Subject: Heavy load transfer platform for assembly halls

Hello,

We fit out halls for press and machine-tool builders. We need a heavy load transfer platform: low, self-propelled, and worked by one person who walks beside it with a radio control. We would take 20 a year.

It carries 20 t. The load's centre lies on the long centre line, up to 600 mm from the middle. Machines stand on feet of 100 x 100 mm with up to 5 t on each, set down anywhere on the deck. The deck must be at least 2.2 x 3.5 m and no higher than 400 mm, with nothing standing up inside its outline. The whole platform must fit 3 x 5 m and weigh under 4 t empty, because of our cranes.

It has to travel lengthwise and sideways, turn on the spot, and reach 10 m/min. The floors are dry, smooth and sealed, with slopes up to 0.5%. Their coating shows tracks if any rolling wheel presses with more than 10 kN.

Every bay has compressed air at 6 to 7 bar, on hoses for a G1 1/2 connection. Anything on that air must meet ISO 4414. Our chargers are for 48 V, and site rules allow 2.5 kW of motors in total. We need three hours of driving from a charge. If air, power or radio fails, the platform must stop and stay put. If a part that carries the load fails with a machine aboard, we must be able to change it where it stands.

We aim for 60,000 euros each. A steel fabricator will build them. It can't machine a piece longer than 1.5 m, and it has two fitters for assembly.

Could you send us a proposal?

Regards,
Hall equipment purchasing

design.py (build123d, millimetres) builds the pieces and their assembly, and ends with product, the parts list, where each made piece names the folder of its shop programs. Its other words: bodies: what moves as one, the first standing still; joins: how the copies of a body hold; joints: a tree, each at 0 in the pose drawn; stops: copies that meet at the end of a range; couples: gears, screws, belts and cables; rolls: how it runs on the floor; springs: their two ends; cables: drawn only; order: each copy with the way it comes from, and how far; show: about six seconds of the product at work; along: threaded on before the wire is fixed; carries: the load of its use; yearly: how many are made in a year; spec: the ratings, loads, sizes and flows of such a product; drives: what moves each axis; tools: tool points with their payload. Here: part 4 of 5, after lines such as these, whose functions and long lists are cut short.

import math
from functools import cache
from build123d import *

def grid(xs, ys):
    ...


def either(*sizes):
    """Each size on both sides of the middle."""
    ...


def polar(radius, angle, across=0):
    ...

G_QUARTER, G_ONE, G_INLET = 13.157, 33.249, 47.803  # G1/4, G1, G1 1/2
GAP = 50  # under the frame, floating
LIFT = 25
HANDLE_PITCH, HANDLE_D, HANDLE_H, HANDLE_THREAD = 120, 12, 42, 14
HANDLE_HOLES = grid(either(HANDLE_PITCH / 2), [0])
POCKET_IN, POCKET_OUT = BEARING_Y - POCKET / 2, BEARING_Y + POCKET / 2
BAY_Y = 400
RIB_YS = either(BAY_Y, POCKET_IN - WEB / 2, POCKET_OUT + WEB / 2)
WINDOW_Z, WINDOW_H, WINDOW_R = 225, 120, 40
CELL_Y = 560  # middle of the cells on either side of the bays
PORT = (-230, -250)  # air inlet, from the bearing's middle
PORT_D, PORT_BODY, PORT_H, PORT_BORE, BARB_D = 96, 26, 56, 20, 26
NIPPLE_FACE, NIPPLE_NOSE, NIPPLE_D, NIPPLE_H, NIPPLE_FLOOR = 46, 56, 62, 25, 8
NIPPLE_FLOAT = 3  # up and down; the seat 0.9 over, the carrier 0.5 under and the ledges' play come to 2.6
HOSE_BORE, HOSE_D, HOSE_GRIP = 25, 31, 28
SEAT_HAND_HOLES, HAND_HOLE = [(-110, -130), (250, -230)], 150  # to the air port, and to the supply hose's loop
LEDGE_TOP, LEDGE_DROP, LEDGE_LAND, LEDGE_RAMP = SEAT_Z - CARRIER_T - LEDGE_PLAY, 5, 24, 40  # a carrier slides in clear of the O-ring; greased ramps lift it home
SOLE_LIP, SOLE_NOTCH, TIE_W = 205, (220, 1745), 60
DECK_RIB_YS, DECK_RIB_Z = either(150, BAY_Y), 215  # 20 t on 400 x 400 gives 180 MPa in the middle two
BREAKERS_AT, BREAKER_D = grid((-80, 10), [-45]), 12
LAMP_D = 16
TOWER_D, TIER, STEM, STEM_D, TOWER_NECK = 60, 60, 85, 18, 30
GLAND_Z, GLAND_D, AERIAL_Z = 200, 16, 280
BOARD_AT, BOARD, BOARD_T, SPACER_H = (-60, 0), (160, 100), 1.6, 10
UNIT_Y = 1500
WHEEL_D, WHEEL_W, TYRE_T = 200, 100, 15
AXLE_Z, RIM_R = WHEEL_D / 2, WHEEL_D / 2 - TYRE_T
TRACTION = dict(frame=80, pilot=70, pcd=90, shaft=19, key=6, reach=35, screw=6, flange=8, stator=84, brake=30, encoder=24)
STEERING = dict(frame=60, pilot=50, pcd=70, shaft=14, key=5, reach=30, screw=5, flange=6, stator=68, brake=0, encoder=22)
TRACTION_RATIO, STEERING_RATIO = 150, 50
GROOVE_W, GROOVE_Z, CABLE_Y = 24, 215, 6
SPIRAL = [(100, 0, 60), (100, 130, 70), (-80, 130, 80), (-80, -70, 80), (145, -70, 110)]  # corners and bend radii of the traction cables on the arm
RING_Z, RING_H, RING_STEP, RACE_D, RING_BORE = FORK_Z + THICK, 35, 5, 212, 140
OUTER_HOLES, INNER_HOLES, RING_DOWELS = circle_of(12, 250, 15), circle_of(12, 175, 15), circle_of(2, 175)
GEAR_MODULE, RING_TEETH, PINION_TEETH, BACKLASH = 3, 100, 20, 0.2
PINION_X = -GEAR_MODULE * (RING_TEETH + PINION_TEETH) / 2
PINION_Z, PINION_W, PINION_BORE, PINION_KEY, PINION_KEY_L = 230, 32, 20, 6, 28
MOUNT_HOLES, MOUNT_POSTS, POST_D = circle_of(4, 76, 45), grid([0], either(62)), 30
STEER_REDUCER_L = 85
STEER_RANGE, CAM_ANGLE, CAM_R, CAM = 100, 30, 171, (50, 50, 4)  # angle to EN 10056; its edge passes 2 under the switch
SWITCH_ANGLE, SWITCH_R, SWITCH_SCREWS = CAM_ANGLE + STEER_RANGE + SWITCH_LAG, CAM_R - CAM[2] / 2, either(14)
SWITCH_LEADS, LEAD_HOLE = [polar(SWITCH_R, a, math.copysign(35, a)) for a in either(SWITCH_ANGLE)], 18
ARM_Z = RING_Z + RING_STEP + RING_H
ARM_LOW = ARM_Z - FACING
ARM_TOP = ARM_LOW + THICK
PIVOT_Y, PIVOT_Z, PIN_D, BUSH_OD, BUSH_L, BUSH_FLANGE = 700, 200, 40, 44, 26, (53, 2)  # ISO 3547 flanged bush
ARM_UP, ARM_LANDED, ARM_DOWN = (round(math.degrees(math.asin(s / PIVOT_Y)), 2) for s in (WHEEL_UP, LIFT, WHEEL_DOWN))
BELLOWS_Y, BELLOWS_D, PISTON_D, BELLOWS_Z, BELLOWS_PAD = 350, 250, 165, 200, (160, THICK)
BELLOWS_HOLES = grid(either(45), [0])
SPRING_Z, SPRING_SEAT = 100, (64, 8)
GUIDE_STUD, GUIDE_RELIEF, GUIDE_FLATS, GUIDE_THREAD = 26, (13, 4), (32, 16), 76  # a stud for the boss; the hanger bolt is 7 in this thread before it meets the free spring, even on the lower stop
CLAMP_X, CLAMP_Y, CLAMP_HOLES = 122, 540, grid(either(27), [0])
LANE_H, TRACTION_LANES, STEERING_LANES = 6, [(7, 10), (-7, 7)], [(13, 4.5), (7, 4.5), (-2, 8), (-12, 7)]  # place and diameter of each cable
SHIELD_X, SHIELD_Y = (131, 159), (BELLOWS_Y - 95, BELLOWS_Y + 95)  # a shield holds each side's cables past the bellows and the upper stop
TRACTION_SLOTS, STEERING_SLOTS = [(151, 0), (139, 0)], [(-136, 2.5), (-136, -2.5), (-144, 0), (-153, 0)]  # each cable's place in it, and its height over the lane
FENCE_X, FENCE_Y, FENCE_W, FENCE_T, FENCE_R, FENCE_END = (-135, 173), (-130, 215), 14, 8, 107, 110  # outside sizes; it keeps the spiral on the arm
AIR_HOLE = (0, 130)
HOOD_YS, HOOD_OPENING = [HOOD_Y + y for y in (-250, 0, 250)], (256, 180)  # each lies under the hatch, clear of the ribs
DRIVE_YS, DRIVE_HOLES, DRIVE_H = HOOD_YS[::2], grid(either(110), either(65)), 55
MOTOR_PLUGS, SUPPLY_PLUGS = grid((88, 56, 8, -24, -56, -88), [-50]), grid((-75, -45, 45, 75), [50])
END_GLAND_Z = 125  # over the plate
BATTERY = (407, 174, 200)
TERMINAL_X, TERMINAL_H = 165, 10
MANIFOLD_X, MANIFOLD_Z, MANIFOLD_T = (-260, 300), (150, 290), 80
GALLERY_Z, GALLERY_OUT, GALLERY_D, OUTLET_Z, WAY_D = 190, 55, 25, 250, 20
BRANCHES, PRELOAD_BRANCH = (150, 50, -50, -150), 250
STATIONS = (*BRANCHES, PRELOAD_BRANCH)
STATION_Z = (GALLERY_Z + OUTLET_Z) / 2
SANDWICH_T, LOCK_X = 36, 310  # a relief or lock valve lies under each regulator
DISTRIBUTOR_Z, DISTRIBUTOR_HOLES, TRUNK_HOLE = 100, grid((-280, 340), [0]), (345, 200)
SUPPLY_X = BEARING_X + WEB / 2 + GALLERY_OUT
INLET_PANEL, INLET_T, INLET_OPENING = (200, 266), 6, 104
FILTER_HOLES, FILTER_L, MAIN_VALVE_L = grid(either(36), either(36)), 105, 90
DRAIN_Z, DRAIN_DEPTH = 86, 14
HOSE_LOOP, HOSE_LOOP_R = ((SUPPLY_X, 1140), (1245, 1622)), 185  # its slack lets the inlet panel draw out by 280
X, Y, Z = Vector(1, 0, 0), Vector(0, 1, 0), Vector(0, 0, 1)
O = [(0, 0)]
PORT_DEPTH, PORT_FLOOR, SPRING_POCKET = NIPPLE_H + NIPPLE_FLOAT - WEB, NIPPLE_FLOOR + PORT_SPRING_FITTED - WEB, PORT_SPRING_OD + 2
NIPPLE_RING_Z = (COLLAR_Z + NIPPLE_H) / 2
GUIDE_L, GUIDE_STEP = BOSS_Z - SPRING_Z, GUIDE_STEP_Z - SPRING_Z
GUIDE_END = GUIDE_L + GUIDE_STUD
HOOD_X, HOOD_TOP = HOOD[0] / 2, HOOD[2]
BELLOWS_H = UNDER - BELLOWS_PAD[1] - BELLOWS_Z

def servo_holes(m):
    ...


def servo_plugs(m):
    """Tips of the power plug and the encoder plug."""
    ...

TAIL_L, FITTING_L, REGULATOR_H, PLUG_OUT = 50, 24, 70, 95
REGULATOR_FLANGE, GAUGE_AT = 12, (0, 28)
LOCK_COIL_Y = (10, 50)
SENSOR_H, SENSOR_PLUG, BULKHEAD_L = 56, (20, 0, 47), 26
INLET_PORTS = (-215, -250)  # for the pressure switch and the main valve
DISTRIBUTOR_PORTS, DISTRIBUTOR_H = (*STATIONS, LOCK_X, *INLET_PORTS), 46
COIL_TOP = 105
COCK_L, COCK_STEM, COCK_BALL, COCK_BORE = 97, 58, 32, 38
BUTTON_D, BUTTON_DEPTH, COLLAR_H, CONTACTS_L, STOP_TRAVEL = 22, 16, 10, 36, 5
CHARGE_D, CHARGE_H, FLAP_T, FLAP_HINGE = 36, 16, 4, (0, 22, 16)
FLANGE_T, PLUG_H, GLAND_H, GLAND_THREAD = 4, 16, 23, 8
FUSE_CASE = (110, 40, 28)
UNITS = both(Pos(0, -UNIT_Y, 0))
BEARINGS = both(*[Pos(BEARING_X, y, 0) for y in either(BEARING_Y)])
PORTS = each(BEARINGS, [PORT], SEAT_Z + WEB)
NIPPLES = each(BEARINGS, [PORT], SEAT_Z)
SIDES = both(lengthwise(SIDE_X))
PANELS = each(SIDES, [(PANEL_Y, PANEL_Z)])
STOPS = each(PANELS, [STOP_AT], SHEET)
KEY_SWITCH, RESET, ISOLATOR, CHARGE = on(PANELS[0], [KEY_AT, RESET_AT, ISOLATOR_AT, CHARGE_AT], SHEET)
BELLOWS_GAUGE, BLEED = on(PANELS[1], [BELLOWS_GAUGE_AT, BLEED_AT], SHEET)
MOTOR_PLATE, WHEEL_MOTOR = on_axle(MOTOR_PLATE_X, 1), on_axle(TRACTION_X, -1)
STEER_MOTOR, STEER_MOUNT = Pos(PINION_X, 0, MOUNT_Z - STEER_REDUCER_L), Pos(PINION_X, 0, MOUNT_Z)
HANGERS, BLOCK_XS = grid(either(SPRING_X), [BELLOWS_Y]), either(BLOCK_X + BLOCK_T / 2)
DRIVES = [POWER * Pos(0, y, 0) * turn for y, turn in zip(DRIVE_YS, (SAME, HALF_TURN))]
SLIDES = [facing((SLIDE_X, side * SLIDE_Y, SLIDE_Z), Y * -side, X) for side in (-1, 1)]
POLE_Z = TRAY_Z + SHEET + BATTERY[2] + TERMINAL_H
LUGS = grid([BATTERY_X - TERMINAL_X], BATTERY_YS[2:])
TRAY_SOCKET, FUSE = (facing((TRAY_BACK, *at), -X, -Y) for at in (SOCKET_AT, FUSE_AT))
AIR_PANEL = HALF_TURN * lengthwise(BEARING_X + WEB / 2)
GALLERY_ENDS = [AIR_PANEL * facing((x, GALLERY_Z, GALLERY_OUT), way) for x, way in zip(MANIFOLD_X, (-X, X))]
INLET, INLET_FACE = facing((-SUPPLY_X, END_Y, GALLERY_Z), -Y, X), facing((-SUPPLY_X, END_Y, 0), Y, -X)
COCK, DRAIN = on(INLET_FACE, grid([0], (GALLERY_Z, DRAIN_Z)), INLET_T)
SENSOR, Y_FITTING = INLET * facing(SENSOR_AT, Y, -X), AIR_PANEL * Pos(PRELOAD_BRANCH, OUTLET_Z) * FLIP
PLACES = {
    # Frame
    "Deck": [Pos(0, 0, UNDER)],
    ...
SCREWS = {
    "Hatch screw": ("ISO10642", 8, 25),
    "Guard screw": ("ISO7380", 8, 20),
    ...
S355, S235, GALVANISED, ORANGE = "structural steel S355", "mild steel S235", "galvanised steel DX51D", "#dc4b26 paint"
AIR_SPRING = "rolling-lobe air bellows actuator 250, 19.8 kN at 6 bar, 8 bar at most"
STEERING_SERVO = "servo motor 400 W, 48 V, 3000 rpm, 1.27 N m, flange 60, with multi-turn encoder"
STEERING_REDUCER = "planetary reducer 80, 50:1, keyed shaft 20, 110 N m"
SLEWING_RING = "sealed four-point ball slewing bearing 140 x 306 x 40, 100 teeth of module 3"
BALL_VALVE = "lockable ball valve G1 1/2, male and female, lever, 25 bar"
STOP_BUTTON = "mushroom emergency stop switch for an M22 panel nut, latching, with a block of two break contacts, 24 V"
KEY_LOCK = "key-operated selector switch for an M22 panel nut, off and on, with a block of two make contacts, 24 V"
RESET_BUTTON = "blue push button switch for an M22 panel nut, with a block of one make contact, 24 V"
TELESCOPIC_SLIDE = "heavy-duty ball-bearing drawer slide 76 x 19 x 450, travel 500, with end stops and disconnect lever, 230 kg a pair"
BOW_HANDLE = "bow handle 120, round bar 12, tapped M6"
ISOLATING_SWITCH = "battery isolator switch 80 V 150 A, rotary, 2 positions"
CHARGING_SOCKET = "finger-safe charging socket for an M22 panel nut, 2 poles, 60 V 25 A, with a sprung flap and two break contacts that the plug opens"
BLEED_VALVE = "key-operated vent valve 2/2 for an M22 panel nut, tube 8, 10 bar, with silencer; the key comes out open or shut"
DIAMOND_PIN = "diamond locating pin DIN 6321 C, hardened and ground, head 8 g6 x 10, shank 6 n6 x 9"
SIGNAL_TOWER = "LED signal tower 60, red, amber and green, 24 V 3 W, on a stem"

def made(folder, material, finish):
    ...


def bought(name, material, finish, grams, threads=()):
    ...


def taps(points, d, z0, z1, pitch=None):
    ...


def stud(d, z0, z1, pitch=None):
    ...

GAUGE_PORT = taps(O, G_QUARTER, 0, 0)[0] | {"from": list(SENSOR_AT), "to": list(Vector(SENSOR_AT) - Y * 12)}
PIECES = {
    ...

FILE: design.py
    "Steering rotor": bought(STEERING_SERVO, "steel", "steel", 330),
    "Steering key": bought("parallel key DIN 6885 A 5 x 5 x 20", "steel C45", "steel", 4),
    "Steering reducer case": bought(STEERING_REDUCER, "steel", "#c0281e paint", 1700, taps(MOUNT_HOLES, 6, STEER_REDUCER_L, STEER_REDUCER_L - 15) + taps(servo_holes(STEERING), 5, 0, 15)),
    "Steering stator": bought(STEERING_SERVO, "aluminium", "black paint", 850),
    "Steering encoder": bought(STEERING_SERVO, "aluminium", "dark grey paint", 110),
    "Steering mount": made("steering_mount", S355, "blackened steel"),
    "Mount post": made("mount_post", "free-cutting steel 11SMnPb30", "zinc steel"),
    "Slewing inner ring": bought(SLEWING_RING, "alloy steel 42CrMo4, race hardened", "steel", 5300, taps(INNER_HOLES, 10, RING_STEP + RING_H, RING_STEP + RING_H - 25)),
    "Ring dowel": {"bought": "ISO2338 8x24"},
    "Ring diamond pin": bought(DIAMOND_PIN, "steel", "steel", 5),
    "Arm plate": made("arm_plate", S355, "dark grey paint"),
    "Arm cheek": made("arm_cheek", S355, "dark grey paint"),
    "Bellows seat": made("bellows_seat", S355, "dark grey paint"),
    "Pivot tube": made("pivot_tube", S355, "dark grey paint"),
    "Pivot bush": bought("wrapped flanged bush ISO 3547, 40 x 44 x 26, flange 53, bronze with grease pockets", "phosphor bronze", "bronze", 70),
    "Limit switch": bought("inductive limit switch 40 x 24 x 12, 24 V, NC, range 6", "pbt", "#d9a400 plastic", 40),
    "Steering clamp": made("steering_clamp", "PA12", "black plastic"),
    "Traction clamp": made("traction_clamp", "PA12", "black plastic"),
    "Steering shield": made("steering_shield", "PA12", "black plastic"),
    "Traction shield": made("traction_shield", "PA12", "black plastic"),
    "Cable fence": made("cable_fence", "acetal (POM)", "black plastic"),
    "Lead bush": bought("split cable bush 15 x 18 x 20", "pa6", "black plastic", 2),
    "Pinion guard": made("pinion_guard", "PA12", "yellow plastic"),
    "Bellows piston": bought(AIR_SPRING, "aluminium", "aluminium", 1500, taps(BELLOWS_HOLES, 8, 0, 12) + taps(O, G_QUARTER, 0, 12)),
    "Bellows fitting": bought("push-in fitting G1/4, tube 8", "brass", "nickel", 25, stud(G_QUARTER, 0, -9)),
    "Bellows": bought(AIR_SPRING, "steel plate and corded sleeve", "black rubber", 2600, stud(16, BELLOWS_H, BELLOWS_H + 17)),
    "Pivot pin": made("pivot_pin", "alloy steel 42CrMo4", "steel"),
    "Pivot block": made("pivot_block", S355, "blackened steel"),
    "Spring guide": made("spring_guide", "free-cutting steel 11SMnPb30", "zinc steel") | {"threads": stud(16, GUIDE_L + GUIDE_RELIEF[1], GUIDE_END) + taps(O, 16, 0, GUIDE_THREAD)},
    "Spring seat": made("spring_seat", S235, "zinc steel"),
    "Return spring": made("return_spring", "spring steel", "blackened steel"),
    "Manifold": made("manifold", "aluminium 6061-T6", "aluminium"),
    "Regulator seal": {"bought": "ORING 22x2.5"},
    "Relief valve": bought("sandwich relief valve DN 20, sealed at 2.1 bar, with silencer", "aluminium", "aluminium", 850),
    "Lock valve": bought("sandwich poppet solenoid valve 2/2, shut and tight both ways when off, 10 bar, 24 V 5 W", "aluminium", "aluminium", 950),
    "Regulator": bought("proportional pressure regulator DN 20, 0 to 2 bar, inlet 10 bar, 24 V, with pressure sensor, vents slowly when off", "aluminium", "#3a6ea5 paint", 1400, taps([GAUGE_AT], G_QUARTER, REGULATOR_H, REGULATOR_H - 14)),
    "Preload regulator": bought("proportional pressure regulator, 0 to 6 bar, inlet 10 bar, 24 V, with pressure sensor, holds when off", "aluminium", "grey paint", 1400, taps([GAUGE_AT], G_QUARTER, REGULATOR_H, REGULATOR_H - 14)),
    "Gauge": bought("pressure gauge 50, back entry G1/4, 6 bar", "steel", "white paint", 90, stud(G_QUARTER, 0, -11)),
    "Pressure switch": bought("pressure switch G1/4 with angled plug, two contacts that open under 5 bar, 24 V", "stainless steel 304", "stainless steel", 120, stud(G_QUARTER, 0, -10)),
    "Hose tail": bought("hose barb fitting G1 with bonded seal, hose 25 mm, straight, brass", "brass", "brass", 200, stud(G_ONE, 0, -18)),
    "Hose end": bought("braided air hose 25 x 31, 10 bar", "rubber NBR", "blue rubber", 10),
    "Hose clip": bought("worm-drive hose clip 25 to 40, band 12", "stainless steel 304", "stainless steel", 25),
    "Gallery plug": bought("screw plug G1 with seal, DIN 908", "steel", "zinc steel", 130, stud(G_ONE, 0, -16)),
    "Y fitting": bought("push-in double Y fitting G1/4, four tubes 8", "pbt and brass", "black plastic", 50, stud(G_QUARTER, 0, -9)),
    "Distributor": bought("M12 field distributor, 8 ports, 24 V", "pbt and copper", "#d9a400 plastic", 550),
    "Air filter": bought("compressed air filter G1 1/2, 40 um, with a gauge port G1/4 and a drain elbow for tube 6", "aluminium", "grey paint", 1900,
                         taps(FILTER_HOLES, 8, 0, 14) + taps(O, G_INLET, 0, 22) + taps(O, G_INLET, FILTER_L, FILTER_L - 22) + [GAUGE_PORT]),
    "Inlet panel": made("inlet_panel", S235, ORANGE),
    "Main valve": bought("soft-start and dump solenoid valve 3/2, G1 1/2, 24 V 8 W, with silencer", "aluminium", "#3a6ea5 paint", 2100, stud(G_INLET, 0, -18) + taps(O, G_ONE, MAIN_VALVE_L, MAIN_VALVE_L - 22)),
    "Air cock": bought(BALL_VALVE, "brass", "nickel", 850, stud(G_INLET, -INLET_T, -INLET_T - 18) + taps(O, G_INLET, COCK_L, COCK_L - 20)),
    "Air cock lever": bought(BALL_VALVE, "stainless steel 304", "red paint", 400),
    "Hose coupling": bought("plug of a self-venting safety coupling for compressed air, ISO 4414, G1 1/2, 25 bar", "steel", "zinc steel", 480, stud(G_INLET, 0, -17)),
    "Drain valve": bought("bulkhead drain valve M16, push to drain, tube 6, 10 bar", "brass", "nickel", 45, stud(GLAND_D, 0, -DRAIN_DEPTH, 1.5)),
    "Drain nut": bought("lock nut M16x1.5", "brass", "nickel", 5, taps(O, GLAND_D, 0, 4, 1.5)),
    "Side cover": made("side_cover", S235, ORANGE),
    "Switch panel": made("switch_panel", S235, ORANGE),
    "Stop panel": made("stop_panel", S235, ORANGE),
    "Stop collar": bought(STOP_BUTTON, "pa6", "yellow plastic", 14, stud(BUTTON_D, 0, -BUTTON_DEPTH, 1.5)),
    "Stop head": bought(STOP_BUTTON, "pa6", "red plastic", 14),
    "Stop contacts": bought(STOP_BUTTON, "pa6", "grey plastic", 28),
    "Key switch collar": bought(KEY_LOCK, "pa6", "black plastic", 12, stud(BUTTON_D, 0, -BUTTON_DEPTH, 1.5)),
    "Key switch lock": bought(KEY_LOCK, "zinc alloy", "chrome", 24),
    "Key switch contacts": bought(KEY_LOCK, "pa6", "grey plastic", 20),
    "Reset collar": bought(RESET_BUTTON, "pa6", "black plastic", 12, stud(BUTTON_D, 0, -BUTTON_DEPTH, 1.5)),
    "Reset head": bought(RESET_BUTTON, "pa6", "blue plastic", 5),
    "Reset contacts": bought(RESET_BUTTON, "pa6", "grey plastic", 20),
    "Isolator collar": bought(ISOLATING_SWITCH, "pa6", "black plastic", 60, stud(BUTTON_D, 0, -BUTTON_DEPTH, 1.5)),
    "Isolator handle": bought(ISOLATING_SWITCH, "pa6", "red plastic", 30),
    "Isolator contacts": bought(ISOLATING_SWITCH, "pa6 and copper", "black plastic", 260),
    "Charge socket": bought(CHARGING_SOCKET, "pa6 and brass", "black plastic", 45, stud(BUTTON_D, 0, -BUTTON_DEPTH, 1.5)),
    "Charge flap": bought(CHARGING_SOCKET, "pa6", "black plastic", 6),
    "Charge contacts": bought(CHARGING_SOCKET, "pa6 and copper", "grey plastic", 45),
    "Bleed collar": bought(BLEED_VALVE, "pa6", "black plastic", 12, stud(BUTTON_D, 0, -BUTTON_DEPTH, 1.5)),
    "Bleed key": bought(BLEED_VALVE, "zinc alloy", "chrome", 24),
    "Bleed block": bought(BLEED_VALVE, "aluminium", "aluminium", 90),
    "Bellows gauge": bought("panel pressure gauge 50, 10 bar, bulkhead M16 with a push-in end for tube 8", "steel", "white paint", 110, stud(GLAND_D, 0, -BULKHEAD_L, 1.5)),
    "Gauge nut": bought("lock nut M16x1.5", "brass", "nickel", 5, taps(O, GLAND_D, 0, 4, 1.5)),
    "Control breaker": bought("two-pole thermal circuit breaker 10 A, 60 V DC, push to reset, bush M12", "pbt and copper", "black plastic", 45, stud(BREAKER_D, 9, 0, 1)),
    "Charge breaker": bought("two-pole thermal circuit breaker 25 A, 60 V DC, push to reset, bush M12", "pbt and copper", "black plastic", 45, stud(BREAKER_D, 9, 0, 1)),
    "Breaker nut": {"bought": "ISO4035 M12x1"},
    "Panel nut": bought("panel nut M22x1.5", "pa6", "grey plastic", 3, taps(O, BUTTON_D, 0, 6, 1.5)),
    "Battery tray": made("battery_tray", S235, ORANGE),
    "Frame rail": bought(TELESCOPIC_SLIDE, "steel", "zinc steel", 1100),
    "Middle rail": bought(TELESCOPIC_SLIDE, "steel", "zinc steel", 1000),
    "Drawer rail": bought(TELESCOPIC_SLIDE, "steel", "zinc steel", 750),
    "Drawer front": made("drawer_front", S235, ORANGE),
    "Drawer handle": bought(BOW_HANDLE, "steel", "black paint", 150, taps(HANDLE_HOLES, 6, 0, HANDLE_THREAD)),
    "Battery": bought("sealed lead battery 12 V 120 Ah, 407 x 174 x 210", "lead in abs", "#3f8f3a plastic", 35000, taps(grid(either(TERMINAL_X), [0]), 8, BATTERY[2] + TERMINAL_H, BATTERY[2] + TERMINAL_H - 16)),
    "Battery buffer": made("battery_buffer", "foam", "black rubber"),
    "Battery strap": made("battery_strap", S235, "black paint"),
    "Tray nut": {"bought": "CLINCH M6"},
    "Battery link": made("battery_link", "copper", "black paint"),
    "Cable lug": bought("crimp cable lug 25 mm2, M8", "copper", "tin", 18),
    "Pole screw": bought("battery pole screw M8 x 16 with insulated head and thread lock", "stainless steel 304", "black plastic", 14, stud(8, 0, -16)),
    "Battery plug": bought("drawer connector plug, shrouded, floating, 2 poles, 80 V 125 A", "pbt", "#3a6ea5 plastic", 160),
    "Battery socket": bought("drawer connector socket, finger-safe, 2 poles, 80 V 125 A", "pbt", "#3a6ea5 plastic", 160),
    "Fuse holder": bought("in-line fuse holder with cover and bolt-down fuse 100 A, 70 V", "pbt and copper", "black plastic", 160),
    "Float bush": bought("flanged spacer 6.4 x 9 x 4.2, flange 18", "steel", "zinc steel", 4),
    "Power plate": made("power_plate", S235, "grey paint"),
    "Power hood": made("power_hood", S235, "grey paint"),
    "Hood end": made("hood_end", S235, "grey paint"),
    "Hood standoff": {"bought": "STANDOFF M5x6"},
    "Hood gland": bought("watertight cable gland M16 with sealing ring, for cables of 4.5 to 10", "pa6", "grey plastic", 8, stud(GLAND_D, 0, -GLAND_THREAD, 1.5)),
    "Gland nut": bought("lock nut M16x1.5", "brass", "nickel", 5, taps(O, GLAND_D, 0, 4, 1.5)),
    "Hood lid": made("hood_lid", S235, "grey paint"),
    "Hood gasket": made("hood_gasket", "foam", "black rubber"),
    "Servo drive": bought("two-channel servo drive 48 V, 2 x 25 A, 60 A peak, CAN, STO, brake output", "aluminium", "dark grey paint", 1900),
    "Contactor": bought("DC contactor 80 V 125 A, coil 24 V 6 W, with feedback contact", "pbt", "black plastic", 450),
    "Precharge unit": bought("precharge module 48 V, 22 ohm 50 W, with a contactor output that closes at 90%", "aluminium", "aluminium", 260),
    "Bus bar": bought("two-pole distribution block 125 A, with two branch fuses 50 A, 70 V, and cover", "pbt and brass", "grey plastic", 330),
    "Signal block": bought("signal distribution block, 6 plugs, 24 V", "pbt and copper", "#d9a400 plastic", 140),
    "Box wall": made("box_wall", S235, ORANGE),
    "Box floor": made("box_floor", S235, ORANGE),
    "Box bracket": made("box_bracket", S235, ORANGE),
    "Box lid": made("box_lid", S235, ORANGE),
    "Lid gasket": made("lid_gasket", "foam", "black rubber"),
    "Box nut": {"bought": "CLINCH M6"},
    "Grey panel": made("grey_panel", S235, "#8c8a86 paint"),
    "Panel stud": {"bought": "STUD M4x10"},
    "Stud nut": {"bought": "ISO4032 M4"},
    "Horn mat": made("horn_mat", "foam", "black rubber"),
    "Vent mat": made("vent_mat", "foam", "black rubber"),
    "Pilot lamp": bought("panel indicator lamp 16 mm, LED, 24 V DC, white", "pc", "white plastic", 22, stud(LAMP_D, 0, -24, 1.5)),
    "Tower gland": bought("cable gland M16", "pa6", "black plastic", 8, stud(GLAND_D, 0, -10, 1.5)),
    "Aerial": bought("puck aerial 433 MHz, M16", "abs", "black plastic", 60, stud(GLAND_D, 0, -12, 1.5)),
    "Wall nut": bought("lock nut M16x1.5", "brass", "nickel", 5, taps(O, GLAND_D, 0, 4, 1.5)),
    "Box grommet": bought("rubber grommet for a hole of 50 in 3 sheet", "rubber", "black rubber", 9),
    "Tower bracket": made("tower_bracket", "stainless steel 304", "stainless steel"),
    "Tower stem": bought(SIGNAL_TOWER, "aluminium", "aluminium", 70, stud(STEM_D, 0, -16, 1.5)),
    "Tower base": bought(SIGNAL_TOWER, "abs", "light grey plastic", 60),
    "Green lens": bought(SIGNAL_TOWER, "pc", "#2fc59a plastic", 55),
    "Amber lens": bought(SIGNAL_TOWER, "pc", "#ffc81e plastic", 55),
    "Red lens": bought(SIGNAL_TOWER, "pc", "#e8281e plastic", 55),
    "Tower cap": bought(SIGNAL_TOWER, "pc", "#e8281e plastic", 20),
    "Tower nut": bought("lock nut M18x1.5", "brass", "nickel", 9, taps(O, STEM_D, 0, 5, 1.5)),
    "Standoff": {"bought": "STANDOFF M5x12"},
    "Control plate": made("control_plate", GALVANISED, "zinc steel"),
    "Radio receiver": bought("radio remote receiver 433 MHz, 24 V, CAN, two stop contacts", "abs", "#d9a400 plastic", 450),
    "Horn": bought("warning horn 24 V 10 W", "abs", "black plastic", 420),
    "Board spacer": bought("hexagon standoff M3 x 10, male-female", "brass", "brass", 2, stud(3, 0, -6) + taps(O, 3, SPACER_H, SPACER_H - 7)),
    "Control board": made("control_board", "FR4", "green"),
    "Din rail": bought("mounting rail EN 60715, 35 x 7.5, 330 long", "steel", "zinc steel", 110),
    "Terminal row": bought("row of 20 clip-on rail terminals 4 mm2, with end clamps and three branch fuses 3 A, 32 V", "pa6 and copper", "grey plastic", 220),
    "Safety relay": bought("clip-on safety relay 24 V, two channels, monitored reset, with instant and delayed contacts", "pa6", "yellow plastic", 300),
    "Converter": bought("clip-on DC converter 48 V to 24 V, 10 A", "aluminium", "aluminium", 700),
} | {name: {"bought": f"{standard} M{d}x{length}"} for name, (standard, d, length) in SCREWS.items()}
PIECES["Box bolt"]["finish"] = "blackened steel"
for name in ("Stop block screw", "Pinion screw", "Plug screw"):  # one kind of screw, bought ready coated
    PIECES[name]["bought"] += " with thread lock"


def all_of(*names):
    return [f"{name}-{k + 1}" for name in names for k in range(len(PLACES[name]))]


def share(k, *names, among=2):
    """The copies that belong to the k-th of several like units."""
    return [copy for name in names for size in [len(PLACES[name]) // among] for copy in all_of(name)[k * size:(k + 1) * size]]


def place_of(copy):
    name, _, number = copy.rpartition("-")
    return PLACES[name][int(number) - 1]


def spot(frame, *point):
    return (frame * Pos(*point)).position


def way(frame, along=Z):
    return (frame * Pos(along)).position - frame.position


def listed(vector):
    return [round(v, 4) for v in vector]


# ---------------------------------------------------------------- Bodies, joints and drives
ENDS = ("front", "rear")
LIFTS = ("front right", "rear right", "rear left", "front left")
LINKS = {
    "arm": ["Arm plate", "Arm cheek", "Bellows seat", "Pivot tube", "Pivot bush", "Slewing inner ring", "Ring dowel", "Ring diamond pin", "Inner ring screw", "Steering mount", "Mount post", "Post screw", "Mount screw",
            "Steering reducer case", "Steering stator", "Steering encoder", "Steering screw", "Limit switch", "Switch screw", "Pinion guard",
            "Steering clamp", "Traction clamp", "Steering shield", "Traction shield", "Clamp screw", "Cable fence", "Fence screw", "Lead bush", "Bellows piston", "Bellows screw", "Bellows fitting"],
    "fork": ["Fork top", "Fork dowel", "Fork diamond pin", "Fork screw", "Motor plate", "Slewing gear ring", "Gear ring screw", "Stop block", "Stop block screw", "Wheel reducer case", "Reducer screw",
             "Traction stator", "Traction brake", "Traction encoder", "Traction screw", "Cable riser", "Riser screw"],
    "wheel": ["Wheel hub", "Tyre", "Hub dowel", "Hub screw", "Wheel reducer output"],
    "traction rotor": ["Traction rotor", "Traction key", "Wheel reducer input"],
    "pinion": ["Pinion", "Pinion key", "Pinion washer", "Pinion screw", "Steering reducer output"],
    "steering rotor": ["Steering rotor", "Steering key", "Steering reducer input"],
}
BODIES = {"frame": ["Deck-1"]}
JOINTS, DRIVEN, COUPLES, END_STOPS, SPRINGS = [], [], [], [], []


def joint(name, kind, base, moves, at, axis, **more):
    JOINTS.append({"name": name, "type": kind, "on": base, "moves": moves, "at": listed(at), "axis": listed(axis)} | more)


# A bearing seals round 0.44 m2: 57 kN at 1.3 bar with 20 t aboard. At 25 it is vented and the frame stands on its pads.
# 20 t floats with its centre up to 750 along the deck from the middle; further out the regulators and relief valves don't let it lift.
for k, corner in enumerate(LIFTS):
    BODIES[f"{corner} cushion"] = share(k, "Air bearing cushion", among=4)
    joint(f"{corner} lift", "slide", "frame", f"{corner} cushion", BEARINGS[k].position, Z, range=[0, LIFT])
    DRIVEN.append({"joint": f"{corner} lift", "by": share(k, "Air bearing root", "Air bearing cushion", among=4), "rated": 86000, "peak": 88000, "speed": 5})
    nipple, port, back, spring = share(k, "Port nipple", "Air port", "Air bearing back", "Port spring", among=4)
    BODIES[f"{corner} nipple"] = share(k, "Port nipple", "Nipple seal", "Port seal", among=4)
    joint(f"{corner} nipple", "slide", "frame", f"{corner} nipple", spot(NIPPLES[k], 0, 0, NIPPLE_RING_Z), Z, range=[0, NIPPLE_FLOAT])  # with its module out, it sinks as far again
    END_STOPS += [{"joint": f"{corner} nipple", "at": at, "between": [nipple, stop]} for at, stop in ((0, back), (NIPPLE_FLOAT, port))]
    SPRINGS.append({"copy": spring, "from": ["frame", listed(spot(PORTS[k], 0, 0, PORT_FLOOR))], "to": [f"{corner} nipple", listed(spot(NIPPLES[k], 0, 0, NIPPLE_FLOOR))]})

for k, (end, unit) in enumerate(zip(ENDS, UNITS)):
    BODIES |= {f"{end} {link}": share(k, *names) for link, names in LINKS.items()}
    axle, upright = spot(unit, 0, 0, AXLE_Z), spot(unit, PINION_X, 0, PINION_Z)
    joint(f"{end} preload", "hinge", "frame", f"{end} arm", spot(unit, 0, PIVOT_Y, PIVOT_Z), way(unit, -X), range=[-ARM_DOWN, ARM_UP])
    joint(f"{end} steering", "hinge", f"{end} arm", f"{end} fork", spot(unit, 0, 0, RING_Z), Z, range=either(STEER_RANGE))
    joint(f"{end} traction", "hinge", f"{end} fork", f"{end} wheel", axle, X)
    joint(f"{end} traction rotor", "hinge", f"{end} fork", f"{end} traction rotor", axle, X)
    joint(f"{end} pinion", "hinge", f"{end} arm", f"{end} pinion", upright, Z)
    joint(f"{end} steering rotor", "hinge", f"{end} arm", f"{end} steering rotor", upright, Z)
    COUPLES += [
        {"follows": f"{end} traction rotor", "drive": f"{end} traction", "ratio": TRACTION_RATIO, "between": share(k, "Wheel reducer input", "Wheel reducer output"), "unit": True},
        {"follows": f"{end} pinion", "drive": f"{end} steering", "ratio": -RING_TEETH / PINION_TEETH, "between": share(k, "Pinion", "Slewing gear ring")},
        {"follows": f"{end} steering rotor", "drive": f"{end} pinion", "ratio": STEERING_RATIO, "between": share(k, "Steering reducer input", "Steering reducer output"), "unit": True},
    ]
    DRIVEN += [
        {"joint": f"{end} preload", "by": share(k, "Bellows", "Bellows piston"), "rated": 5770, "peak": 6900, "speed": 2.5},  # 16.5 kN at 5 bar on 350; less springs, plus weight: 7 kN at the wheel
        {"joint": f"{end} steering", "by": share(k, "Steering stator", "Steering rotor"), "rated": 270, "peak": 540, "speed": 20},  # 1.27 N m x 250 x 0.85
        {"joint": f"{end} traction", "by": share(k, "Traction stator", "Traction rotor"), "rated": 320, "peak": 640, "speed": 120, "brake": True},  # 2.39 N m x 150 x 0.9; 12.6 m/min
    ]
    END_STOPS += [{"joint": f"{end} preload", "at": at, "between": [share(k, "Arm plate")[0], share(k, stop)[0]]} for at, stop in ((ARM_UP, "Hanger boss"), (-ARM_DOWN, "Spring guide"))]
    SPRINGS += [{"copy": copy, "from": ["frame", listed(spot(unit, x, y, SPRING_Z))], "to": [f"{end} arm", listed(spot(unit, x, y, ARM_LOW))]} for copy, (x, y) in zip(share(k, "Return spring"), HANGERS)]

for name, moving, fixed, kind, at, axis, travel in (
    ("right stop button", "Stop head-1", "Stop collar-1", "slide", STOPS[0].position, way(STOPS[0], -Z), STOP_TRAVEL),
    ("left stop button", "Stop head-2", "Stop collar-2", "slide", STOPS[1].position, way(STOPS[1], -Z), STOP_TRAVEL),
    ("key", "Key switch lock-1", "Key switch collar-1", "hinge", KEY_SWITCH.position, X, 90),
    ("reset button", "Reset head-1", "Reset collar-1", "slide", RESET.position, -X, STOP_TRAVEL),
    ("isolator", "Isolator handle-1", "Isolator collar-1", "hinge", ISOLATOR.position, X, 90),
    ("charge flap", "Charge flap-1", "Charge socket-1", "hinge", spot(CHARGE, *FLAP_HINGE), way(CHARGE, -X), 100),
    ("bellows vent", "Bleed key-1", "Bleed collar-1", "hinge", BLEED.position, -X, 90),
    ("air cock", "Air cock lever-1", "Air cock-1", "hinge", spot(COCK, 0, 0, COCK_L / 2), Z, 90),
):
    BODIES[name] = [moving]
    joint(name, kind, "frame", name, at, axis, range=[0, travel], holds_by=[moving, fixed])


# ---------------------------------------------------------------- Joins
def joined(kind, firsts, seconds):
    """Each of the first copies to its share of the second ones, or the other way round."""
    count = max(len(firsts), len(seconds))
    return [[firsts[k * len(firsts) // count], seconds[k * len(seconds) // count], kind] for k in range(count)]


def join(kind, first, *others):
    return [pair for other in others for pair in joined(kind, all_of(first), all_of(other))]


def ribs(*numbers):
    """These ribs of the right box beam, and the same of the left one."""
    return [f"Rib-{side + k}" for side in (0, len(RIB_YS)) for k in numbers]


BEAM_WEBS, END_WEBS = all_of("Right beam web", "Left beam web"), all_of("Front web", "Rear web")
POCKET_WALLS = ribs(5, 3, 4, 6)  # two beside each air bearing
# The screws of the drive units, the bearing modules, the air ports and the power plate are set with thread locker, those of the hatch with sealant.
JOINS = [
    # MAG fillet welds. The beam webs' slots space the ribs; bosses and pads are tacked from a template on the cross web's pivot holes.
    *join("weld", "Deck", "Rib", "Pocket rib", "Right beam web", "Left beam web", "Inner web", "Cross web", "Front web", "Rear web", "Side web", "Corner post", "Hanger boss", "Bellows pad"),
    *join("weld", "Deck", "Lifting boss", "Hatch frame"), *join("weld", "Rear web", "Inlet guard"), ["Deck-1", "Deck rib-3", "weld"],
    *[[a, b, "weld"] for a in all_of("Inner web") for b in all_of("Deck rib", "Hatch frame")],
    # Seats and soles are the ribs' bottom flanges. A seat is welded from its pocket, before the ledges go in.
    *joined("weld", all_of("Bearing seat"), POCKET_WALLS), *joined("weld", all_of("Middle sole"), ribs(1, 2, 3, 4)),
    *joined("weld", ["End sole-1", "End sole-2", "End sole-2", "End sole-1"], ribs(5, 6)),
    *join("weld", "Inner web", "Rib", "Pocket rib", "Bearing seat", "Middle sole"),
    *join("weld", "Side web", "Rib", "Pocket rib", "Bearing seat", "Middle sole"),
    *joined("weld", BEAM_WEBS, all_of("Rib")), *joined("weld", BEAM_WEBS, all_of("Pocket rib")), *joined("weld", BEAM_WEBS, all_of("Middle sole")),
    *[[a, b, "weld"] for a in all_of("Inner web") for b in END_WEBS + all_of("Cross web", "End sole")],
    *[[a, b, "weld"] for a in BEAM_WEBS for b in END_WEBS],
    *joined("weld", END_WEBS, all_of("End sole")), *joined("weld", END_WEBS[::-1], all_of("Corner post")),
    *joined("weld", ["Side web-1", "Side web-2", "Side web-2", "Side web-1"], all_of("Corner post")),
    *joined("weld", all_of("Ledge"), POCKET_WALLS),
    *join("weld", "Lintel", "Deck", "Side web"), *joined("weld", all_of("Lintel"), ribs(1, 2)),
    *[[a, b, "weld"] for a in all_of("Side web") for b in all_of("End sole")], *joined("weld", ["Middle sole-1"], all_of("Slide bar")),
    *joined("weld", all_of("Cross web")[::-1], all_of("Cross sole")), *[[a, b, "weld"] for a in all_of("Cross sole") for b in all_of("Middle sole")],
    *join("weld", "Arm cheek", "Arm plate", "Bellows seat", "Pivot tube"),
    *join("weld", "Box floor", "Box wall", "Box bracket"), ["Battery tray-1", "Drawer front-1", "weld"],
    *join("weld", "Power hood", "Power plate", "Hood end"), *join("weld", "Power plate", "Hood end"),  # TIG, tight all round
    *join("overmould", "Tyre", "Wheel hub"),  # cured on the grooved, phosphated and primed rim: 640 N m is 0.14 MPa in the bond
    *join("press", "Pivot tube", "Pivot bush"),
    # Each pin is pressed on the bench, its piece on the anvil; a diamond pin's lands stand square to the line to its dowel or pilot.
    *join("press", "Wheel hub", "Hub dowel"), *join("press", "Arm plate", "Ring dowel", "Ring diamond pin"), *join("press", "Fork top", "Fork dowel", "Fork diamond pin"),
    *join("press", "Traction rotor", "Traction key"), *join("press", "Steering rotor", "Steering key"), *join("press", "Steering reducer output", "Pinion key"),
    *join("press", "Grey panel", "Panel stud"), *join("press", "Box floor", "Standoff"), *join("press", "Box wall", "Box nut"), *join("press", "Battery tray", "Tray nut"),
    *join("press", "Arm plate", "Lead bush"), *join("press", "Power hood", "Hood standoff"),
    *joined("press", all_of("Hose tail", "Air port"), all_of("Hose end")), *join("clamp", "Hose clip", "Hose end"),
    *join("glue", "Air bearing back", "Air bearing root"), *join("glue", "Corner guard", "Reflector"), *join("glue", "Rest pad", "Pad face"),
    *joined("glue", ["Battery tray-1", "Battery tray-1", "Battery strap-1"], all_of("Battery buffer")),
    *join("glue", "Box lid", "Lid gasket"), *join("glue", "Box wall", "Horn mat", "Vent mat"), *join("glue", "Hatch", "Hatch seal"), *join("glue", "Hood lid", "Hood gasket"),
    *join("clamp", "Din rail", "Terminal row", "Safety relay", "Converter"),
]


# ---------------------------------------------------------------- Order of assembly
# What comes from below is fitted with the frame upside down, and changed later with it on stands, but for the rest pads, which come out sideways with the frame on blocks. Hoist rings in the four bosses lift the empty platform only.
def put(copies, towards, travel=400):
    return [{"put": list(copies), "from": listed(towards), "travel": travel}]


def fit(copies, travel=40, along=Z):
    """Copies that each come in along their own axis."""
    ways = {}
    for copy in copies:
        ways.setdefault(tuple(listed(way(place_of(copy), along))), []).append(copy)
    return [step for towards, some in ways.items() for step in put(some, towards, travel)]


def screwed(copies):
    return fit(copies, SCREWS[copies[0].rpartition("-")[0]][2] + 5)


def group(name, first, *stages):
    return [{"group": name, "steps": [{"put": list(first)}, *[step for stage in stages for step in stage]]}]


def frame_order():
    steps = [{"put": ["Deck-1"]}]
    for names in (("Rib", "Pocket rib", "Hanger boss", "Bellows pad", "Lifting boss", "Hatch frame"), ("Right beam web", "Left beam web", "Lintel"), ("Inner web",), ("Deck rib", "Cross web", "Front web", "Rear web"), ("Side web",), ("Corner post",)):
        steps += put(all_of(*names), -Z)
    steps += put(all_of("Bearing seat"), -Z) + put(all_of("Ledge"), -Z) + group("right sole", ["Middle sole-1"], put(all_of("Slide bar"), Z, 30)) + put(["@right sole"], -Z)
    return steps + put([*all_of("End sole"), "Middle sole-2"], -Z) + put(all_of("Cross sole"), -Z) + put(all_of("Inlet guard"), Y, 70)


def unit_order(k):
    end, out = ENDS[k], way(UNITS[k], X)
    own = lambda *names: share(k, *names)
    return [
        *group(f"{end} wheel", own("Wheel hub"), [{"put": own("Tyre"), "in_place": "poured"}], put(own("Hub dowel"), out, WHEEL_W)),
        *group(f"{end} fork top", own("Fork top"), put(own("Fork dowel", "Fork diamond pin"), -Z, 30)),
        *group(f"{end} traction motor", own("Traction stator", "Traction brake", "Traction encoder", "Traction rotor"), fit(own("Traction key"), 15, X)),
        *group(f"{end} steering motor", own("Steering stator", "Steering encoder", "Steering rotor"), fit(own("Steering key"), 15, X)),
        *group(f"{end} fork", own("Wheel reducer case", "Wheel reducer input", "Wheel reducer output"), put(own("Motor plate"), out, 40), screwed(own("Reducer screw")),
               put([f"@{end} fork top"], Z, 40), screwed(own("Fork screw")), put(own("Stop block"), -Z, 80), screwed(own("Stop block screw")),
               put([f"@{end} traction motor"], out, 60), screwed(own("Traction screw")), put([f"@{end} wheel"], -out, 120), screwed(own("Hub screw")),
               put(own("Slewing gear ring", "Slewing inner ring"), Z, 40), screwed(own("Gear ring screw")), put(own("Cable riser"), Z, 50), screwed(own("Riser screw"))),
        *group(f"{end} steering gear", own("Steering reducer case", "Steering reducer input", "Steering reducer output"), put([f"@{end} steering motor"], -Z, 50), screwed(own("Steering screw")),
               put(own("Steering mount"), Z, 70), screwed(own("Mount screw")), fit(own("Pinion key"), 15, X), put(own("Pinion"), Z, 50), put(own("Pinion washer"), Z, 10), screwed(own("Pinion screw")), put(own("Mount post"), Z, 20),
               put(own("Pinion guard"), Z, 50)),
        *group(f"{end} unit", own("Arm plate"), put(own("Arm cheek"), -Z, 40), put(own("Bellows seat"), -Z, 60), put(own("Pivot tube"), out), fit(own("Pivot bush")),
               put(own("Ring dowel", "Ring diamond pin"), -Z, 30),
               put(own("Limit switch"), -Z, 30), screwed(own("Switch screw")), put(own("Lead bush"), -Z, 30),
               put([f"@{end} fork"], -Z, 80), screwed(own("Inner ring screw")), put([f"@{end} steering gear"], -Z, 100), screwed(own("Post screw")),
               put(own("Cable fence"), Z, 20), screwed(own("Fence screw")), put(own("Steering clamp", "Traction clamp", "Steering shield", "Traction shield"), Z, 20), screwed(own("Clamp screw")),
               put(own("Pivot pin"), out, 450), put(own("Pivot block")[:1], -out, 50), put(own("Pivot block")[1:], out, 50), screwed(own("Pin set screw"))),
        *put(own("Bellows", "Bellows piston"), -Z), *put([f"@{end} unit"], -Z), *fit(own("Block bolt"), TIE_W + 50), *screwed(own("Bellows screw")), *fit(own("Bellows fitting")),
        *put(own("Spring guide"), -Z), *put(own("Return spring"), -Z), *put(own("Spring seat"), -Z, 100), *screwed(own("Hanger bolt")),
    ]


def to_hand_hole(k):
    return way(BEARINGS[k], Vector(SEAT_HAND_HOLES[0]) - Vector(PORT))


def port_order(k):
    own = lambda *names: share(k, *names, among=4)
    return [
        *group(f"nipple {k + 1}", own("Port nipple"), put(own("Nipple seal"), Z, 15), put(own("Port seal"), -Z, 15)),
        *group(f"port {k + 1}", own("Air port"), put(own("Port spring"), -Z, 40), put([f"@nipple {k + 1}"], -Z, 40)),
        {"put": [f"@port {k + 1}"], "path": [listed(move) for move in (Z * 20, to_hand_hole(k), Z * -250)]}, *screwed(own("Port screw")),
    ]


def air_order():
    tails, ends, clips = (all_of(name) for name in ("Hose tail", "Hose end", "Hose clip"))
    hosed = lambda k, *moves: [{"put": [copies[k]], "path": [listed(move) for move in moves]} for copies in (ends, clips)]
    through_window = [step for k, y in enumerate(place_of(end).position.Y for end in ends[:4]) for step in hosed(k, X * 60, Y * -y + Z * (WINDOW_Z - OUTLET_Z), X * 550)]
    through_hand_hole = [step for k in range(4) for step in port_order(k) + hosed(len(tails) + k, Z * 40, to_hand_hole(k), Z * -250)]
    return [
        *group("air panel", all_of("Manifold"), fit(tails[:-1] + all_of("Gallery plug", "Y fitting")), fit(share(0, "Regulator seal"), 10), fit(all_of("Relief valve", "Lock valve")),
               fit(share(1, "Regulator seal"), 10), fit(all_of("Regulator", "Preload regulator")), screwed(all_of("Regulator screw")), fit(all_of("Gauge"))),
        *put(["@air panel", "Distributor-1"], -X, 600), *screwed(all_of("Manifold screw")), *screwed(all_of("Distributor screw")), *hosed(4, Y * 40, X * -600),
        # The supply hose is clipped to the main valve with the panel drawn out; its loop takes up the slack.
        *group("inlet", all_of("Inlet panel"), fit(all_of("Drain valve")), fit(all_of("Drain nut"), 15), fit(all_of("Air filter")), screwed(all_of("Filter screw")), fit(all_of("Main valve")), fit(tails[-1:]),
               fit(all_of("Pressure switch")), fit(all_of("Air cock", "Air cock lever"), 80), fit(all_of("Hose coupling")), hosed(5, Y * -40)),
        *put(["@inlet"], Y, 500), *screwed(all_of("Inlet screw")), *through_window, *through_hand_hole,
    ]


def module_order(k):
    own, out = lambda *names: share(k, *names, among=4), way(BEARINGS[k], X)
    down_the_ramps = [out * LEDGE_LAND, out * LEDGE_RAMP - Z * (LEDGE_DROP - 0.2), out * 1000]
    return [
        *group(f"keeper {k + 1}", own("Keeper"), fit(own("Keeper handle"), 20), screwed(own("Keeper handle screw"))),
        *group(f"module {k + 1}", own("Carrier"), put(own("Air bearing back", "Air bearing root", "Air bearing cushion"), -Z, 40), screwed(own("Element screw")), put([f"@keeper {k + 1}"], out, 40), screwed(own("Tongue screw"))),
        {"put": [f"@module {k + 1}"], "path": [listed(move) for move in down_the_ramps]}, *screwed(own("Keeper screw")),
    ]

def into_hood(name, first):
    """Down through the nearest opening, along the hood, and last along each copy's own axis."""
    for copy in all_of(name):
        at = place_of(copy)
        y = spot(at, 0, 0, first).Y
        yield {"put": [copy], "path": [listed(move) for move in (way(at) * first, Y * min((middle - y for middle in HOOD_YS), key=abs), Z * 200)]}


def power_order():
    lids = [step for k in range(3) for step in group(f"hood lid {k + 1}", share(k, "Hood lid", among=3), put(share(k, "Hood gasket", among=3), -Z, 20)) + put([f"@hood lid {k + 1}"], Z, 200)]
    return [
        *group("hood", all_of("Power hood"), fit(all_of("Hood standoff"), 15, -Z), fit(all_of("Hood end"), 20)),
        *group("power", all_of("Power plate"), put(["@hood"], Z, 30), fit(all_of("Hood gland"), 20), into_hood("Gland nut", 60), into_hood("Contactor", 10),
               put(all_of("Servo drive", "Precharge unit", "Bus bar", "Signal block"), Z, 200), screwed(all_of("Power screw"))),
        *put(["@power"], -Z, 250), *screwed(all_of("Belly screw")), *lids, *screwed(all_of("Hood screw")),  # it is wired from above, before the lids go on
        *group("hatch", all_of("Hatch"), put(all_of("Hatch seal"), -Z, 20)), *put(["@hatch"], Z, 30), *screwed(all_of("Hatch screw")), *fit(all_of("Hatch plug", "Lifting plug"), 25),
    ]


def panel_order(k):
    right = [("Key switch collar", "Key switch lock"), ("Reset collar", "Reset head"), ("Isolator collar", "Isolator handle"), ("Charge socket", "Charge flap")]
    heads = [share(k, "Stop collar", "Stop head")] + [all_of(*names) for names in ([("Bleed collar", "Bleed key"), ("Bellows gauge",)] if k else right)]
    nuts = all_of("Panel nut", "Gauge nut")[len(right) + 1:] if k else all_of("Panel nut")[:len(right) + 1]
    contacts = share(k, "Stop contacts") + (all_of("Bleed block") if k else all_of("Key switch contacts", "Reset contacts", "Isolator contacts", "Charge contacts"))
    breakers = [] if k else fit(all_of("Control breaker", "Charge breaker"), 20, -Z) + fit(all_of("Breaker nut"), 20)
    return [*group(f"panel {k + 1}", all_of("Switch panel", "Stop panel")[k:k + 1], *map(fit, heads), fit(nuts), fit(contacts, 20, -Z), breakers),
            *put([f"@panel {k + 1}"], way(PANELS[k]), 120), *screwed(share(k, "Panel screw"))]


def box_order():
    return [
        *group("grey panel", all_of("Grey panel"), fit(all_of("Panel stud"), 20, -Z)),
        *group("box wall", all_of("Box wall"), fit(all_of("Box nut"), 10)),
        *group("lid", all_of("Box lid"), put(all_of("Lid gasket"), -Z, 30)),
        *group("controls", all_of("Control plate"), put(all_of("Radio receiver", "Horn", "Din rail", "Board spacer"), Z, 30), screwed(all_of("Control screw", "Rail screw")),
               put(all_of("Control board"), Z, 20), screwed(all_of("Board screw")),
               *[put(all_of(name), X, 320) for name in ("Terminal row", "Safety relay", "Converter")]),
        *group("box", all_of("Box floor"), put(["@box wall"], -Y, 300), put(all_of("Box bracket"), Y, 30), put(all_of("Standoff"), -Z, 20), put(["@controls"], Z, 320), screwed(all_of("Control plate screw")),
               fit(all_of("Horn mat", "Vent mat"), 10, -Z), put(["@grey panel"], -Y, 80), fit(all_of("Stud nut"), 12), fit(all_of("Pilot lamp", "Tower gland", "Aerial")), fit(all_of("Wall nut"), 26), fit(all_of("Box grommet"), 15)),
        *put(["@box"], -Y, 100), *screwed(all_of("Box bolt")), *put(all_of("Tower bracket"), X, 30), *screwed(all_of("Tower screw")),
        *put(all_of("Tower stem", "Tower base", "Green lens", "Amber lens", "Red lens", "Tower cap"), Z, 40), *fit(all_of("Tower nut"), 20), *put(["@lid"], Z, 40), *screwed(all_of("Lid screw")),
    ]


ORDER = [
    *frame_order(),
    *fit(all_of("Grommet"), 20), *fit(all_of("Cable cleat"), 20), *fit(all_of("Cleat washer"), 10), *screwed(all_of("Cleat screw")),
    *unit_order(0), *unit_order(1), *air_order(), *power_order(),
    *fit(all_of("Rest pad")), *[{"put": share(k, "Pad screw"), "path": [listed(Z * 35), listed(way(side) * 100)]} for k, side in enumerate(SIDES)], *fit(all_of("Pad face")),
    *[step for k in range(4) for step in module_order(k)],
    *box_order(), *panel_order(0), *panel_order(1),
    *fit(all_of("Corner guard"), 40, -X - Y), *fit(all_of("Guard sleeve"), 15), *screwed(all_of("Guard screw")), *fit(all_of("Reflector"), 10),
    *put(all_of("Battery plug"), X, 600), *fit(all_of("Float bush"), 10), *screwed(all_of("Plug screw")), *put(all_of("Frame rail", "Middle rail"), X, 550),
    *[{"put": share(k, "Frame rail screw"), "path": [listed(way(at) * 40), listed(X * 550)]} for k, at in enumerate(SLIDES)],
    *group("strap", all_of("Battery strap"), put(all_of("Battery buffer")[2:], -Z, 220)),
    *group("battery", all_of("Battery tray"), put(all_of("Drawer front"), X, 30), fit(all_of("Tray nut"), 10), fit(all_of("Drawer rail"), 20, -Z), screwed(all_of("Drawer rail screw")),
           fit(all_of("Drawer handle"), 20), screwed(all_of("Drawer handle screw")), fit(all_of("Battery socket", "Fuse holder")), screwed(all_of("Connector screw")),
           put(all_of("Battery buffer")[:2], Z, 250), put(all_of("Battery"), Z, 280), put(["@strap"], Z, 220), screwed(all_of("Strap screw")), put(all_of("Battery link", "Cable lug"), Z, 20), fit(all_of("Pole screw"), 21)),
    *put(["@battery"], X, 560), *put(all_of("Side cover"), -X, 80), *screwed(all_of("Cover screw")),
]

# ---------------------------------------------------------------- Cables and hoses
# Each line is a whole cable with all its cores, or a hose; the ties that bundle them between cleats and clamps are left out
# A hose is a solid only where it lies on a barb
# Supply rails, both poles insulated from the frame
#   48 V, 120 Ah: four blocks in series > main fuse 100 A and socket on the tray > plug > isolator > two contactors in series > bus bar, in 25 mm2.
#     The precharge unit bridges the second contactor with 22 ohm (2.3 A), and closes it once the drives stand at 90%.
#     Bus bar > a 50 A fuse > each servo drive in 10 mm2: 20 A for traction and 11 A for steering, 62 A for seconds at their peaks.
#   48 V, 10 A: isolator > control breaker > two-core duct cable > terminal row > converter.
#   Charging, 25 A: socket > charge breaker > the switched side of the isolator, so the socket is dead when that is off.
#   Contactors, precharge unit, bus bar and drives stand in a closed case; each cable enters it by a gland.
#   24 V, 10 A: converter > terminal row > control board, safety relay, radio, and by the trunk cables the brakes, coils and valves.
#     Power trunk, valve trunk, and safety relay with radio each have a blade fuse of 3 A in the row; the control board has its own of 2 A.
#   5 V and 3.3 V: on the control board, for its controller and CAN port.
# Loads and inputs
#   Traction motor with its brake, and its encoder: channel 1 of its servo drive; two flexing cables up the riser, then in a flat spiral on the arm.
#     Its 450 degrees and 1 m take the steering by bending inside a fence, at 4.5 diameters' radius or more; a shield then grips both past the arm's stop.
#   Steering motor and its encoder: channel 2; two cables along the arm. Two limit switches: that drive's inputs.
#   Contactor coils, and the drives' CAN and safe torque off: safety relay and control board > power trunk > signal block.
#   Five regulators with their sensors (CAN), pressure switch, main valve and lock valve: control board and safety relay > valve trunk > distributor.
#   Tower, horn and two pilot lamps: transistor outputs of the control board. Radio: CAN, and two stop contacts.
#   Stop loop, two channels: safety relay > right stop button > key switch > charging socket > left stop button > pressure switch > radio, whose transmitter has the operator's stop.
#     The charger's plug breaks it, so the platform can't be armed on charge. Only the reset button arms it again.
#     Instant contacts: both contactors, the brakes, and the lock valve, which is in series with the control board's valve output.
#     Delayed contacts, 3 s: the main valve and the regulators, and nothing else switches the main valve. A stop from full speed takes 1.2 s, so the bearings float until the platform stands.
#     The pressure switch lies ahead of the main valve, and so closes before the reset.
# Air, 6 to 7 bar: safety coupling > cock > filter with the pressure switch > main valve > manifold > a regulator of 2 bar and a relief valve for each bearing;
#   manifold > preload regulator > lock valve > the two bellows, and on the left panel their own gauge and a vent valve with a key.
# On a stop, or without 24 V or supply air, the lock valve keeps the air in the bellows: each braked wheel presses with 7 kN, rising to 8.5 kN as the frame lands.
#   They hold 4.2 kN, a slope of 1.8%. The wheels lift on command, once all four bearings read no pressure.
#   For service, or to free a dead platform: lock off cock and isolator, open the vent valve, take its key, and see the gauge at zero. The springs then lift both wheels.
CABLES = []
BLACK, RED, GREY, POWER_LEAD, SIGNAL_LEAD, YELLOW, BLUE = "black rubber", "red rubber", "grey rubber", "orange rubber", "green rubber", "yellow rubber", "blue rubber"


def run(d, finish, *stretches):
    """A cable along the corners of each (body, points), its bends rounded to 3.3 diameters, or of each (body, points, radius)."""
    corners = [(body, Vector(p), radius[0] if radius else 3.3 * d) for body, points, *radius in stretches for p in points]
    ways = [(b[1] - a[1]).normalized() for a, b in zip(corners, corners[1:])]
    through = [(*corners[0][:2], ways[0])]
    for (body, at, radius), into, onward in zip(corners[1:], ways, ways[1:]):
        cut = radius * math.tan(math.radians(into.get_angle(onward)) / 2)
        through += [(body, at - into * cut, into), (body, at + onward * cut, onward)] if cut > 1 else [(body, at, onward)]
    through.append((*corners[-1][:2], ways[-1]))
    CABLES.append({"d": d, "finish": finish, "through": [[body, listed(at), listed(along)] for body, at, along in through]})


def lay(d, finish, *points):
    run(d, finish, ("frame", points))


def seen(frame, *points):
    return [spot(frame, *p) for p in points]


def above(point, z):
    return Vector(point.X, point.Y, z)


def arch(d, finish, a, b, z):
    """Up from one plug, across at a height, and down into another."""
    lay(d, finish, a, above(a, z), above(b, z), b)


def plugs(frame, points, height):
    return [spot(frame, x, y, height + PLUG_H) for x, y in points]


LANE_Z = ARM_TOP + LANE_H
CROSS_Y = UNIT_Y - POCKET_IN
LOW_Z, FEED_Z, TUBE_Z = GAP + END_GLAND_Z, DECK_RIB_Z - 23, DECK_RIB_Z - 9  # three layers under the middle bay's ribs
DROP_Y, HOOD_LANE = POCKET_IN - 45, HOOD_X + 56  # behind the hood, and beside it


def along_arm(slot, k, shift):
    """Through a shield and a clamp toward the pivot; then through the cross web."""
    x, z, at = slot[0], LANE_Z + slot[1], math.copysign(CLAMP_X, slot[0]) + shift
    on_arm = seen(UNITS[k], (x, SHIELD_Y[0] - 15, z), (x, SHIELD_Y[1] + 12, z), (at, CLAMP_Y - 22, LANE_Z), (at, CLAMP_Y + 30, LANE_Z))
    return on_arm, seen(UNITS[k], (at, CROSS_Y - 15, LANE_Z), (at, UNIT_Y - DROP_Y, LANE_Z))


def into_drive(start, socket):
    """Down under the ribs, through a gland in the hood's end, and into a drive's plug."""
    down = [(socket.X, DROP_Y, LOW_Z)] if start.Y > 0 else [(start.X, -BAY_Y - 80, LOW_Z), (socket.X, -200, LOW_Z)]
    return [*down, above(socket, LOW_Z), socket]


def spiral(k, out):
    """The loop on an arm, so far outside its middle line; its first bend turns with the fork."""
    signs, bodies = [(1, -1), (1, 1), (-1, 1), (-1, -1), (1, -1)], ["fork"] + 4 * ["arm"]
    return [(f"{ENDS[k]} {body}", seen(UNITS[k], (x + a * out, y + b * out, LANE_Z)), radius + out) for (x, y, radius), (a, b), body in zip(SPIRAL, signs, bodies)]


for k, (end, unit) in enumerate(zip(ENDS, UNITS)):
    arm, fork = f"{end} arm", f"{end} fork"
    sockets = plugs(DRIVES[k], MOTOR_PLUGS, DRIVE_H)
    for (shift, d), slot, finish, plug, out, socket in zip(TRACTION_LANES, TRACTION_SLOTS, (POWER_LEAD, SIGNAL_LEAD), servo_plugs(TRACTION), (CABLE_Y, -CABLE_Y), sockets):
        tip = spot(WHEEL_MOTOR, plug)
        on_arm, on_frame = along_arm(slot, k, shift)
        on_fork = seen(unit, tip, (tip.X, -out, GROOVE_Z + 6), (-10, -out, GROOVE_Z + 6), (-10, -out, LANE_Z))
        run(d, finish, (fork, on_fork), *spiral(k, out), (arm, on_arm), ("frame", on_frame + into_drive(on_frame[-1], socket)))
    starts = [[tip, (tip.X, y, tip.Z), (tip.X, y, LANE_Z)] for tip, y in zip([spot(STEER_MOTOR, p) for p in servo_plugs(STEERING)], (130, 140))]
    starts += [[(*polar(SWITCH_R, a, math.copysign(20, a)), ARM_Z - 6), (*lead, ARM_Z - 6), (*lead, LANE_Z)] for a, lead in zip(either(SWITCH_ANGLE), SWITCH_LEADS)]
    starts[2] += [(FENCE_X[0] - 3, -20, LANE_Z), (FENCE_X[0] - 3, 120, LANE_Z + 4)]
    lanes = zip(STEERING_LANES, (BLACK, BLACK, POWER_LEAD, SIGNAL_LEAD), starts[2:] + starts[:2], STEERING_SLOTS, sockets[2:])
    for (shift, d), finish, start, slot, socket in lanes:
        on_arm, on_frame = along_arm(slot, k, shift)
        run(d, finish, (arm, seen(unit, *start) + on_arm), ("frame", on_frame + into_drive(on_frame[-1], socket)))
    outlet, low = spot(Y_FITTING, (8, -8)[k], -8, FITTING_L + 8), AIR_HOLE[1]
    past_hood = [(-HOOD_LANE, DROP_Y, low), (-HOOD_LANE, -100, low), (-HOOD_LANE, outlet.Y, TUBE_Z)] if k else [(0, -CELL_Y, TUBE_Z), (0, outlet.Y, TUBE_Z)]
    run(8, BLUE, (arm, seen(unit, (0, BELLOWS_Y, BELLOWS_Z - FITTING_L), (0, BELLOWS_Y, low), (0, BELLOWS_Y + 150, low - 20))),
        ("frame", [*seen(unit, (0, CROSS_Y - 50, low), (0, UNIT_Y - DROP_Y, low)), *past_hood, (-540, outlet.Y, TUBE_Z), (-600, outlet.Y, outlet.Z), outlet]))
for across, drop, lane, end in ((-8, -642, -590, spot(BELLOWS_GAUGE, 0, 0, -BULKHEAD_L)), (8, -630, -578, spot(BLEED, 0, 0, -BUTTON_DEPTH - CONTACTS_L))):
    outlet, y = spot(Y_FITTING, across, 8, FITTING_L + 8), end.Y + across
    lay(8, BLUE, outlet, (drop, outlet.Y, outlet.Z), (drop, outlet.Y, 185), (lane, -150, 185), (lane, 330, 185), (lane, 480, 235), (lane, y, 235), (-900, y, 235), (-1060, end.Y, end.Z), end)

# Air hoses; the two to the right cross the middle bay ahead of the hood
for port, x, crossing in zip(PORTS, (BRANCHES[1], BRANCHES[2], BRANCHES[3], BRANCHES[0]), ((-420, -265), (-350, -225), None, None)):
    tail, tip = spot(AIR_PANEL, x, OUTLET_Z, -TAIL_L), spot(port, 0, 0, PORT_H)
    corners = [(crossing[0], tail.Y), crossing, (tip.X, crossing[1])] if crossing else [(tip.X, tail.Y)]
    corners.append((tip.X, tip.Y - math.copysign(200, tip.Y)))
    run(HOSE_D, BLUE, ("frame", [tail, *[(*corner, OUTLET_Z) for corner in corners], tip + Z * (3 * HOSE_D + 10), tip], 3 * HOSE_D))
(LOOP_IN, LOOP_WIDE), (LOOP_NEAR, LOOP_FAR), LOOP_Z = *HOSE_LOOP, GALLERY_Z + HOSE_D + 10
run(HOSE_D, BLUE, ("frame", [spot(INLET, 0, 0, FILTER_L + MAIN_VALVE_L + TAIL_L)]),
    ("frame", [(-LOOP_IN, LOOP_NEAR, GALLERY_Z), (-LOOP_WIDE, LOOP_NEAR, GALLERY_Z), (-LOOP_WIDE, LOOP_FAR, LOOP_Z), (-LOOP_IN, LOOP_FAR, LOOP_Z)], HOSE_LOOP_R),
    ("frame", [(-LOOP_IN, LOOP_NEAR + 150, LOOP_Z), (-LOOP_IN, LOOP_NEAR, GALLERY_Z), spot(GALLERY_ENDS[0], 0, 0, TAIL_L)]))
lay(6, BLACK, spot(INLET, 0, DRAIN_Z - GALLERY_Z, FILTER_L / 2 - 8), spot(DRAIN, 0, 0, -DRAIN_DEPTH))

# Air panel
PLUG_DEPTH, LOCK_DEPTH = MANIFOLD_T + SANDWICH_T + PLUG_OUT, MANIFOLD_T + SANDWICH_T / 2
for x in STATIONS:
    lay(5, BLACK, *seen(AIR_PANEL, (x, DISTRIBUTOR_Z, DISTRIBUTOR_H), (x, DISTRIBUTOR_Z, PLUG_DEPTH), (x, STATION_Z - 66, PLUG_DEPTH)))
lay(5, BLACK, *seen(AIR_PANEL, (LOCK_X, DISTRIBUTOR_Z, DISTRIBUTOR_H), (LOCK_X, DISTRIBUTOR_Z, LOCK_DEPTH), (LOCK_X, STATION_Z + LOCK_COIL_Y[0], LOCK_DEPTH)))
SENSOR_LEAD, COIL_LEAD = spot(SENSOR, *SENSOR_PLUG), spot(INLET, 0, COIL_TOP - 15, FILTER_L + MAIN_VALVE_L - 22)
LEAD_LOOP = ((BAY_Y - 35, 0, 0), (1050, 0, 0), (1050, 0, 150), (900, 14, 150), (900, 14, 0), (1080, 14, 0), (1160, 0, 0))  # the leads to the inlet panel run under the hose, and have slack too
for x, z, y, end in zip(INLET_PORTS, (GALLERY_Z - 21, GALLERY_Z - 28), (POCKET_OUT + 30, POCKET_OUT + 45), ([SENSOR_LEAD - X * 35, SENSOR_LEAD], [COIL_LEAD - Y * 70, COIL_LEAD])):
    loop = [(-SUPPLY_X - out, along, z - down) for along, down, out in LEAD_LOOP]
    rise = [(-SUPPLY_X, y, z), (-SUPPLY_X - 55, y, z), (-SUPPLY_X - 55, y, end[0].Z)]
    lay(5, BLACK, *seen(AIR_PANEL, (x, DISTRIBUTOR_Z, DISTRIBUTOR_H), (x, DISTRIBUTOR_Z, MANIFOLD_T + 20), (x - 40, z - 20, MANIFOLD_T + 20)), *loop, *rise, *end)

# Battery, switch panel and power plate
TRAY_LANE = POLE_Z + 7
PLUS_LUG, MINUS_LUG = (Vector(x - 37, y, TRAY_LANE) for x, y in LUGS)
FUSE_IN, FUSE_OUT = seen(FUSE, *[(x, FUSE_CASE[1] / 2, FUSE_CASE[2] / 2) for x in (40, -40)])
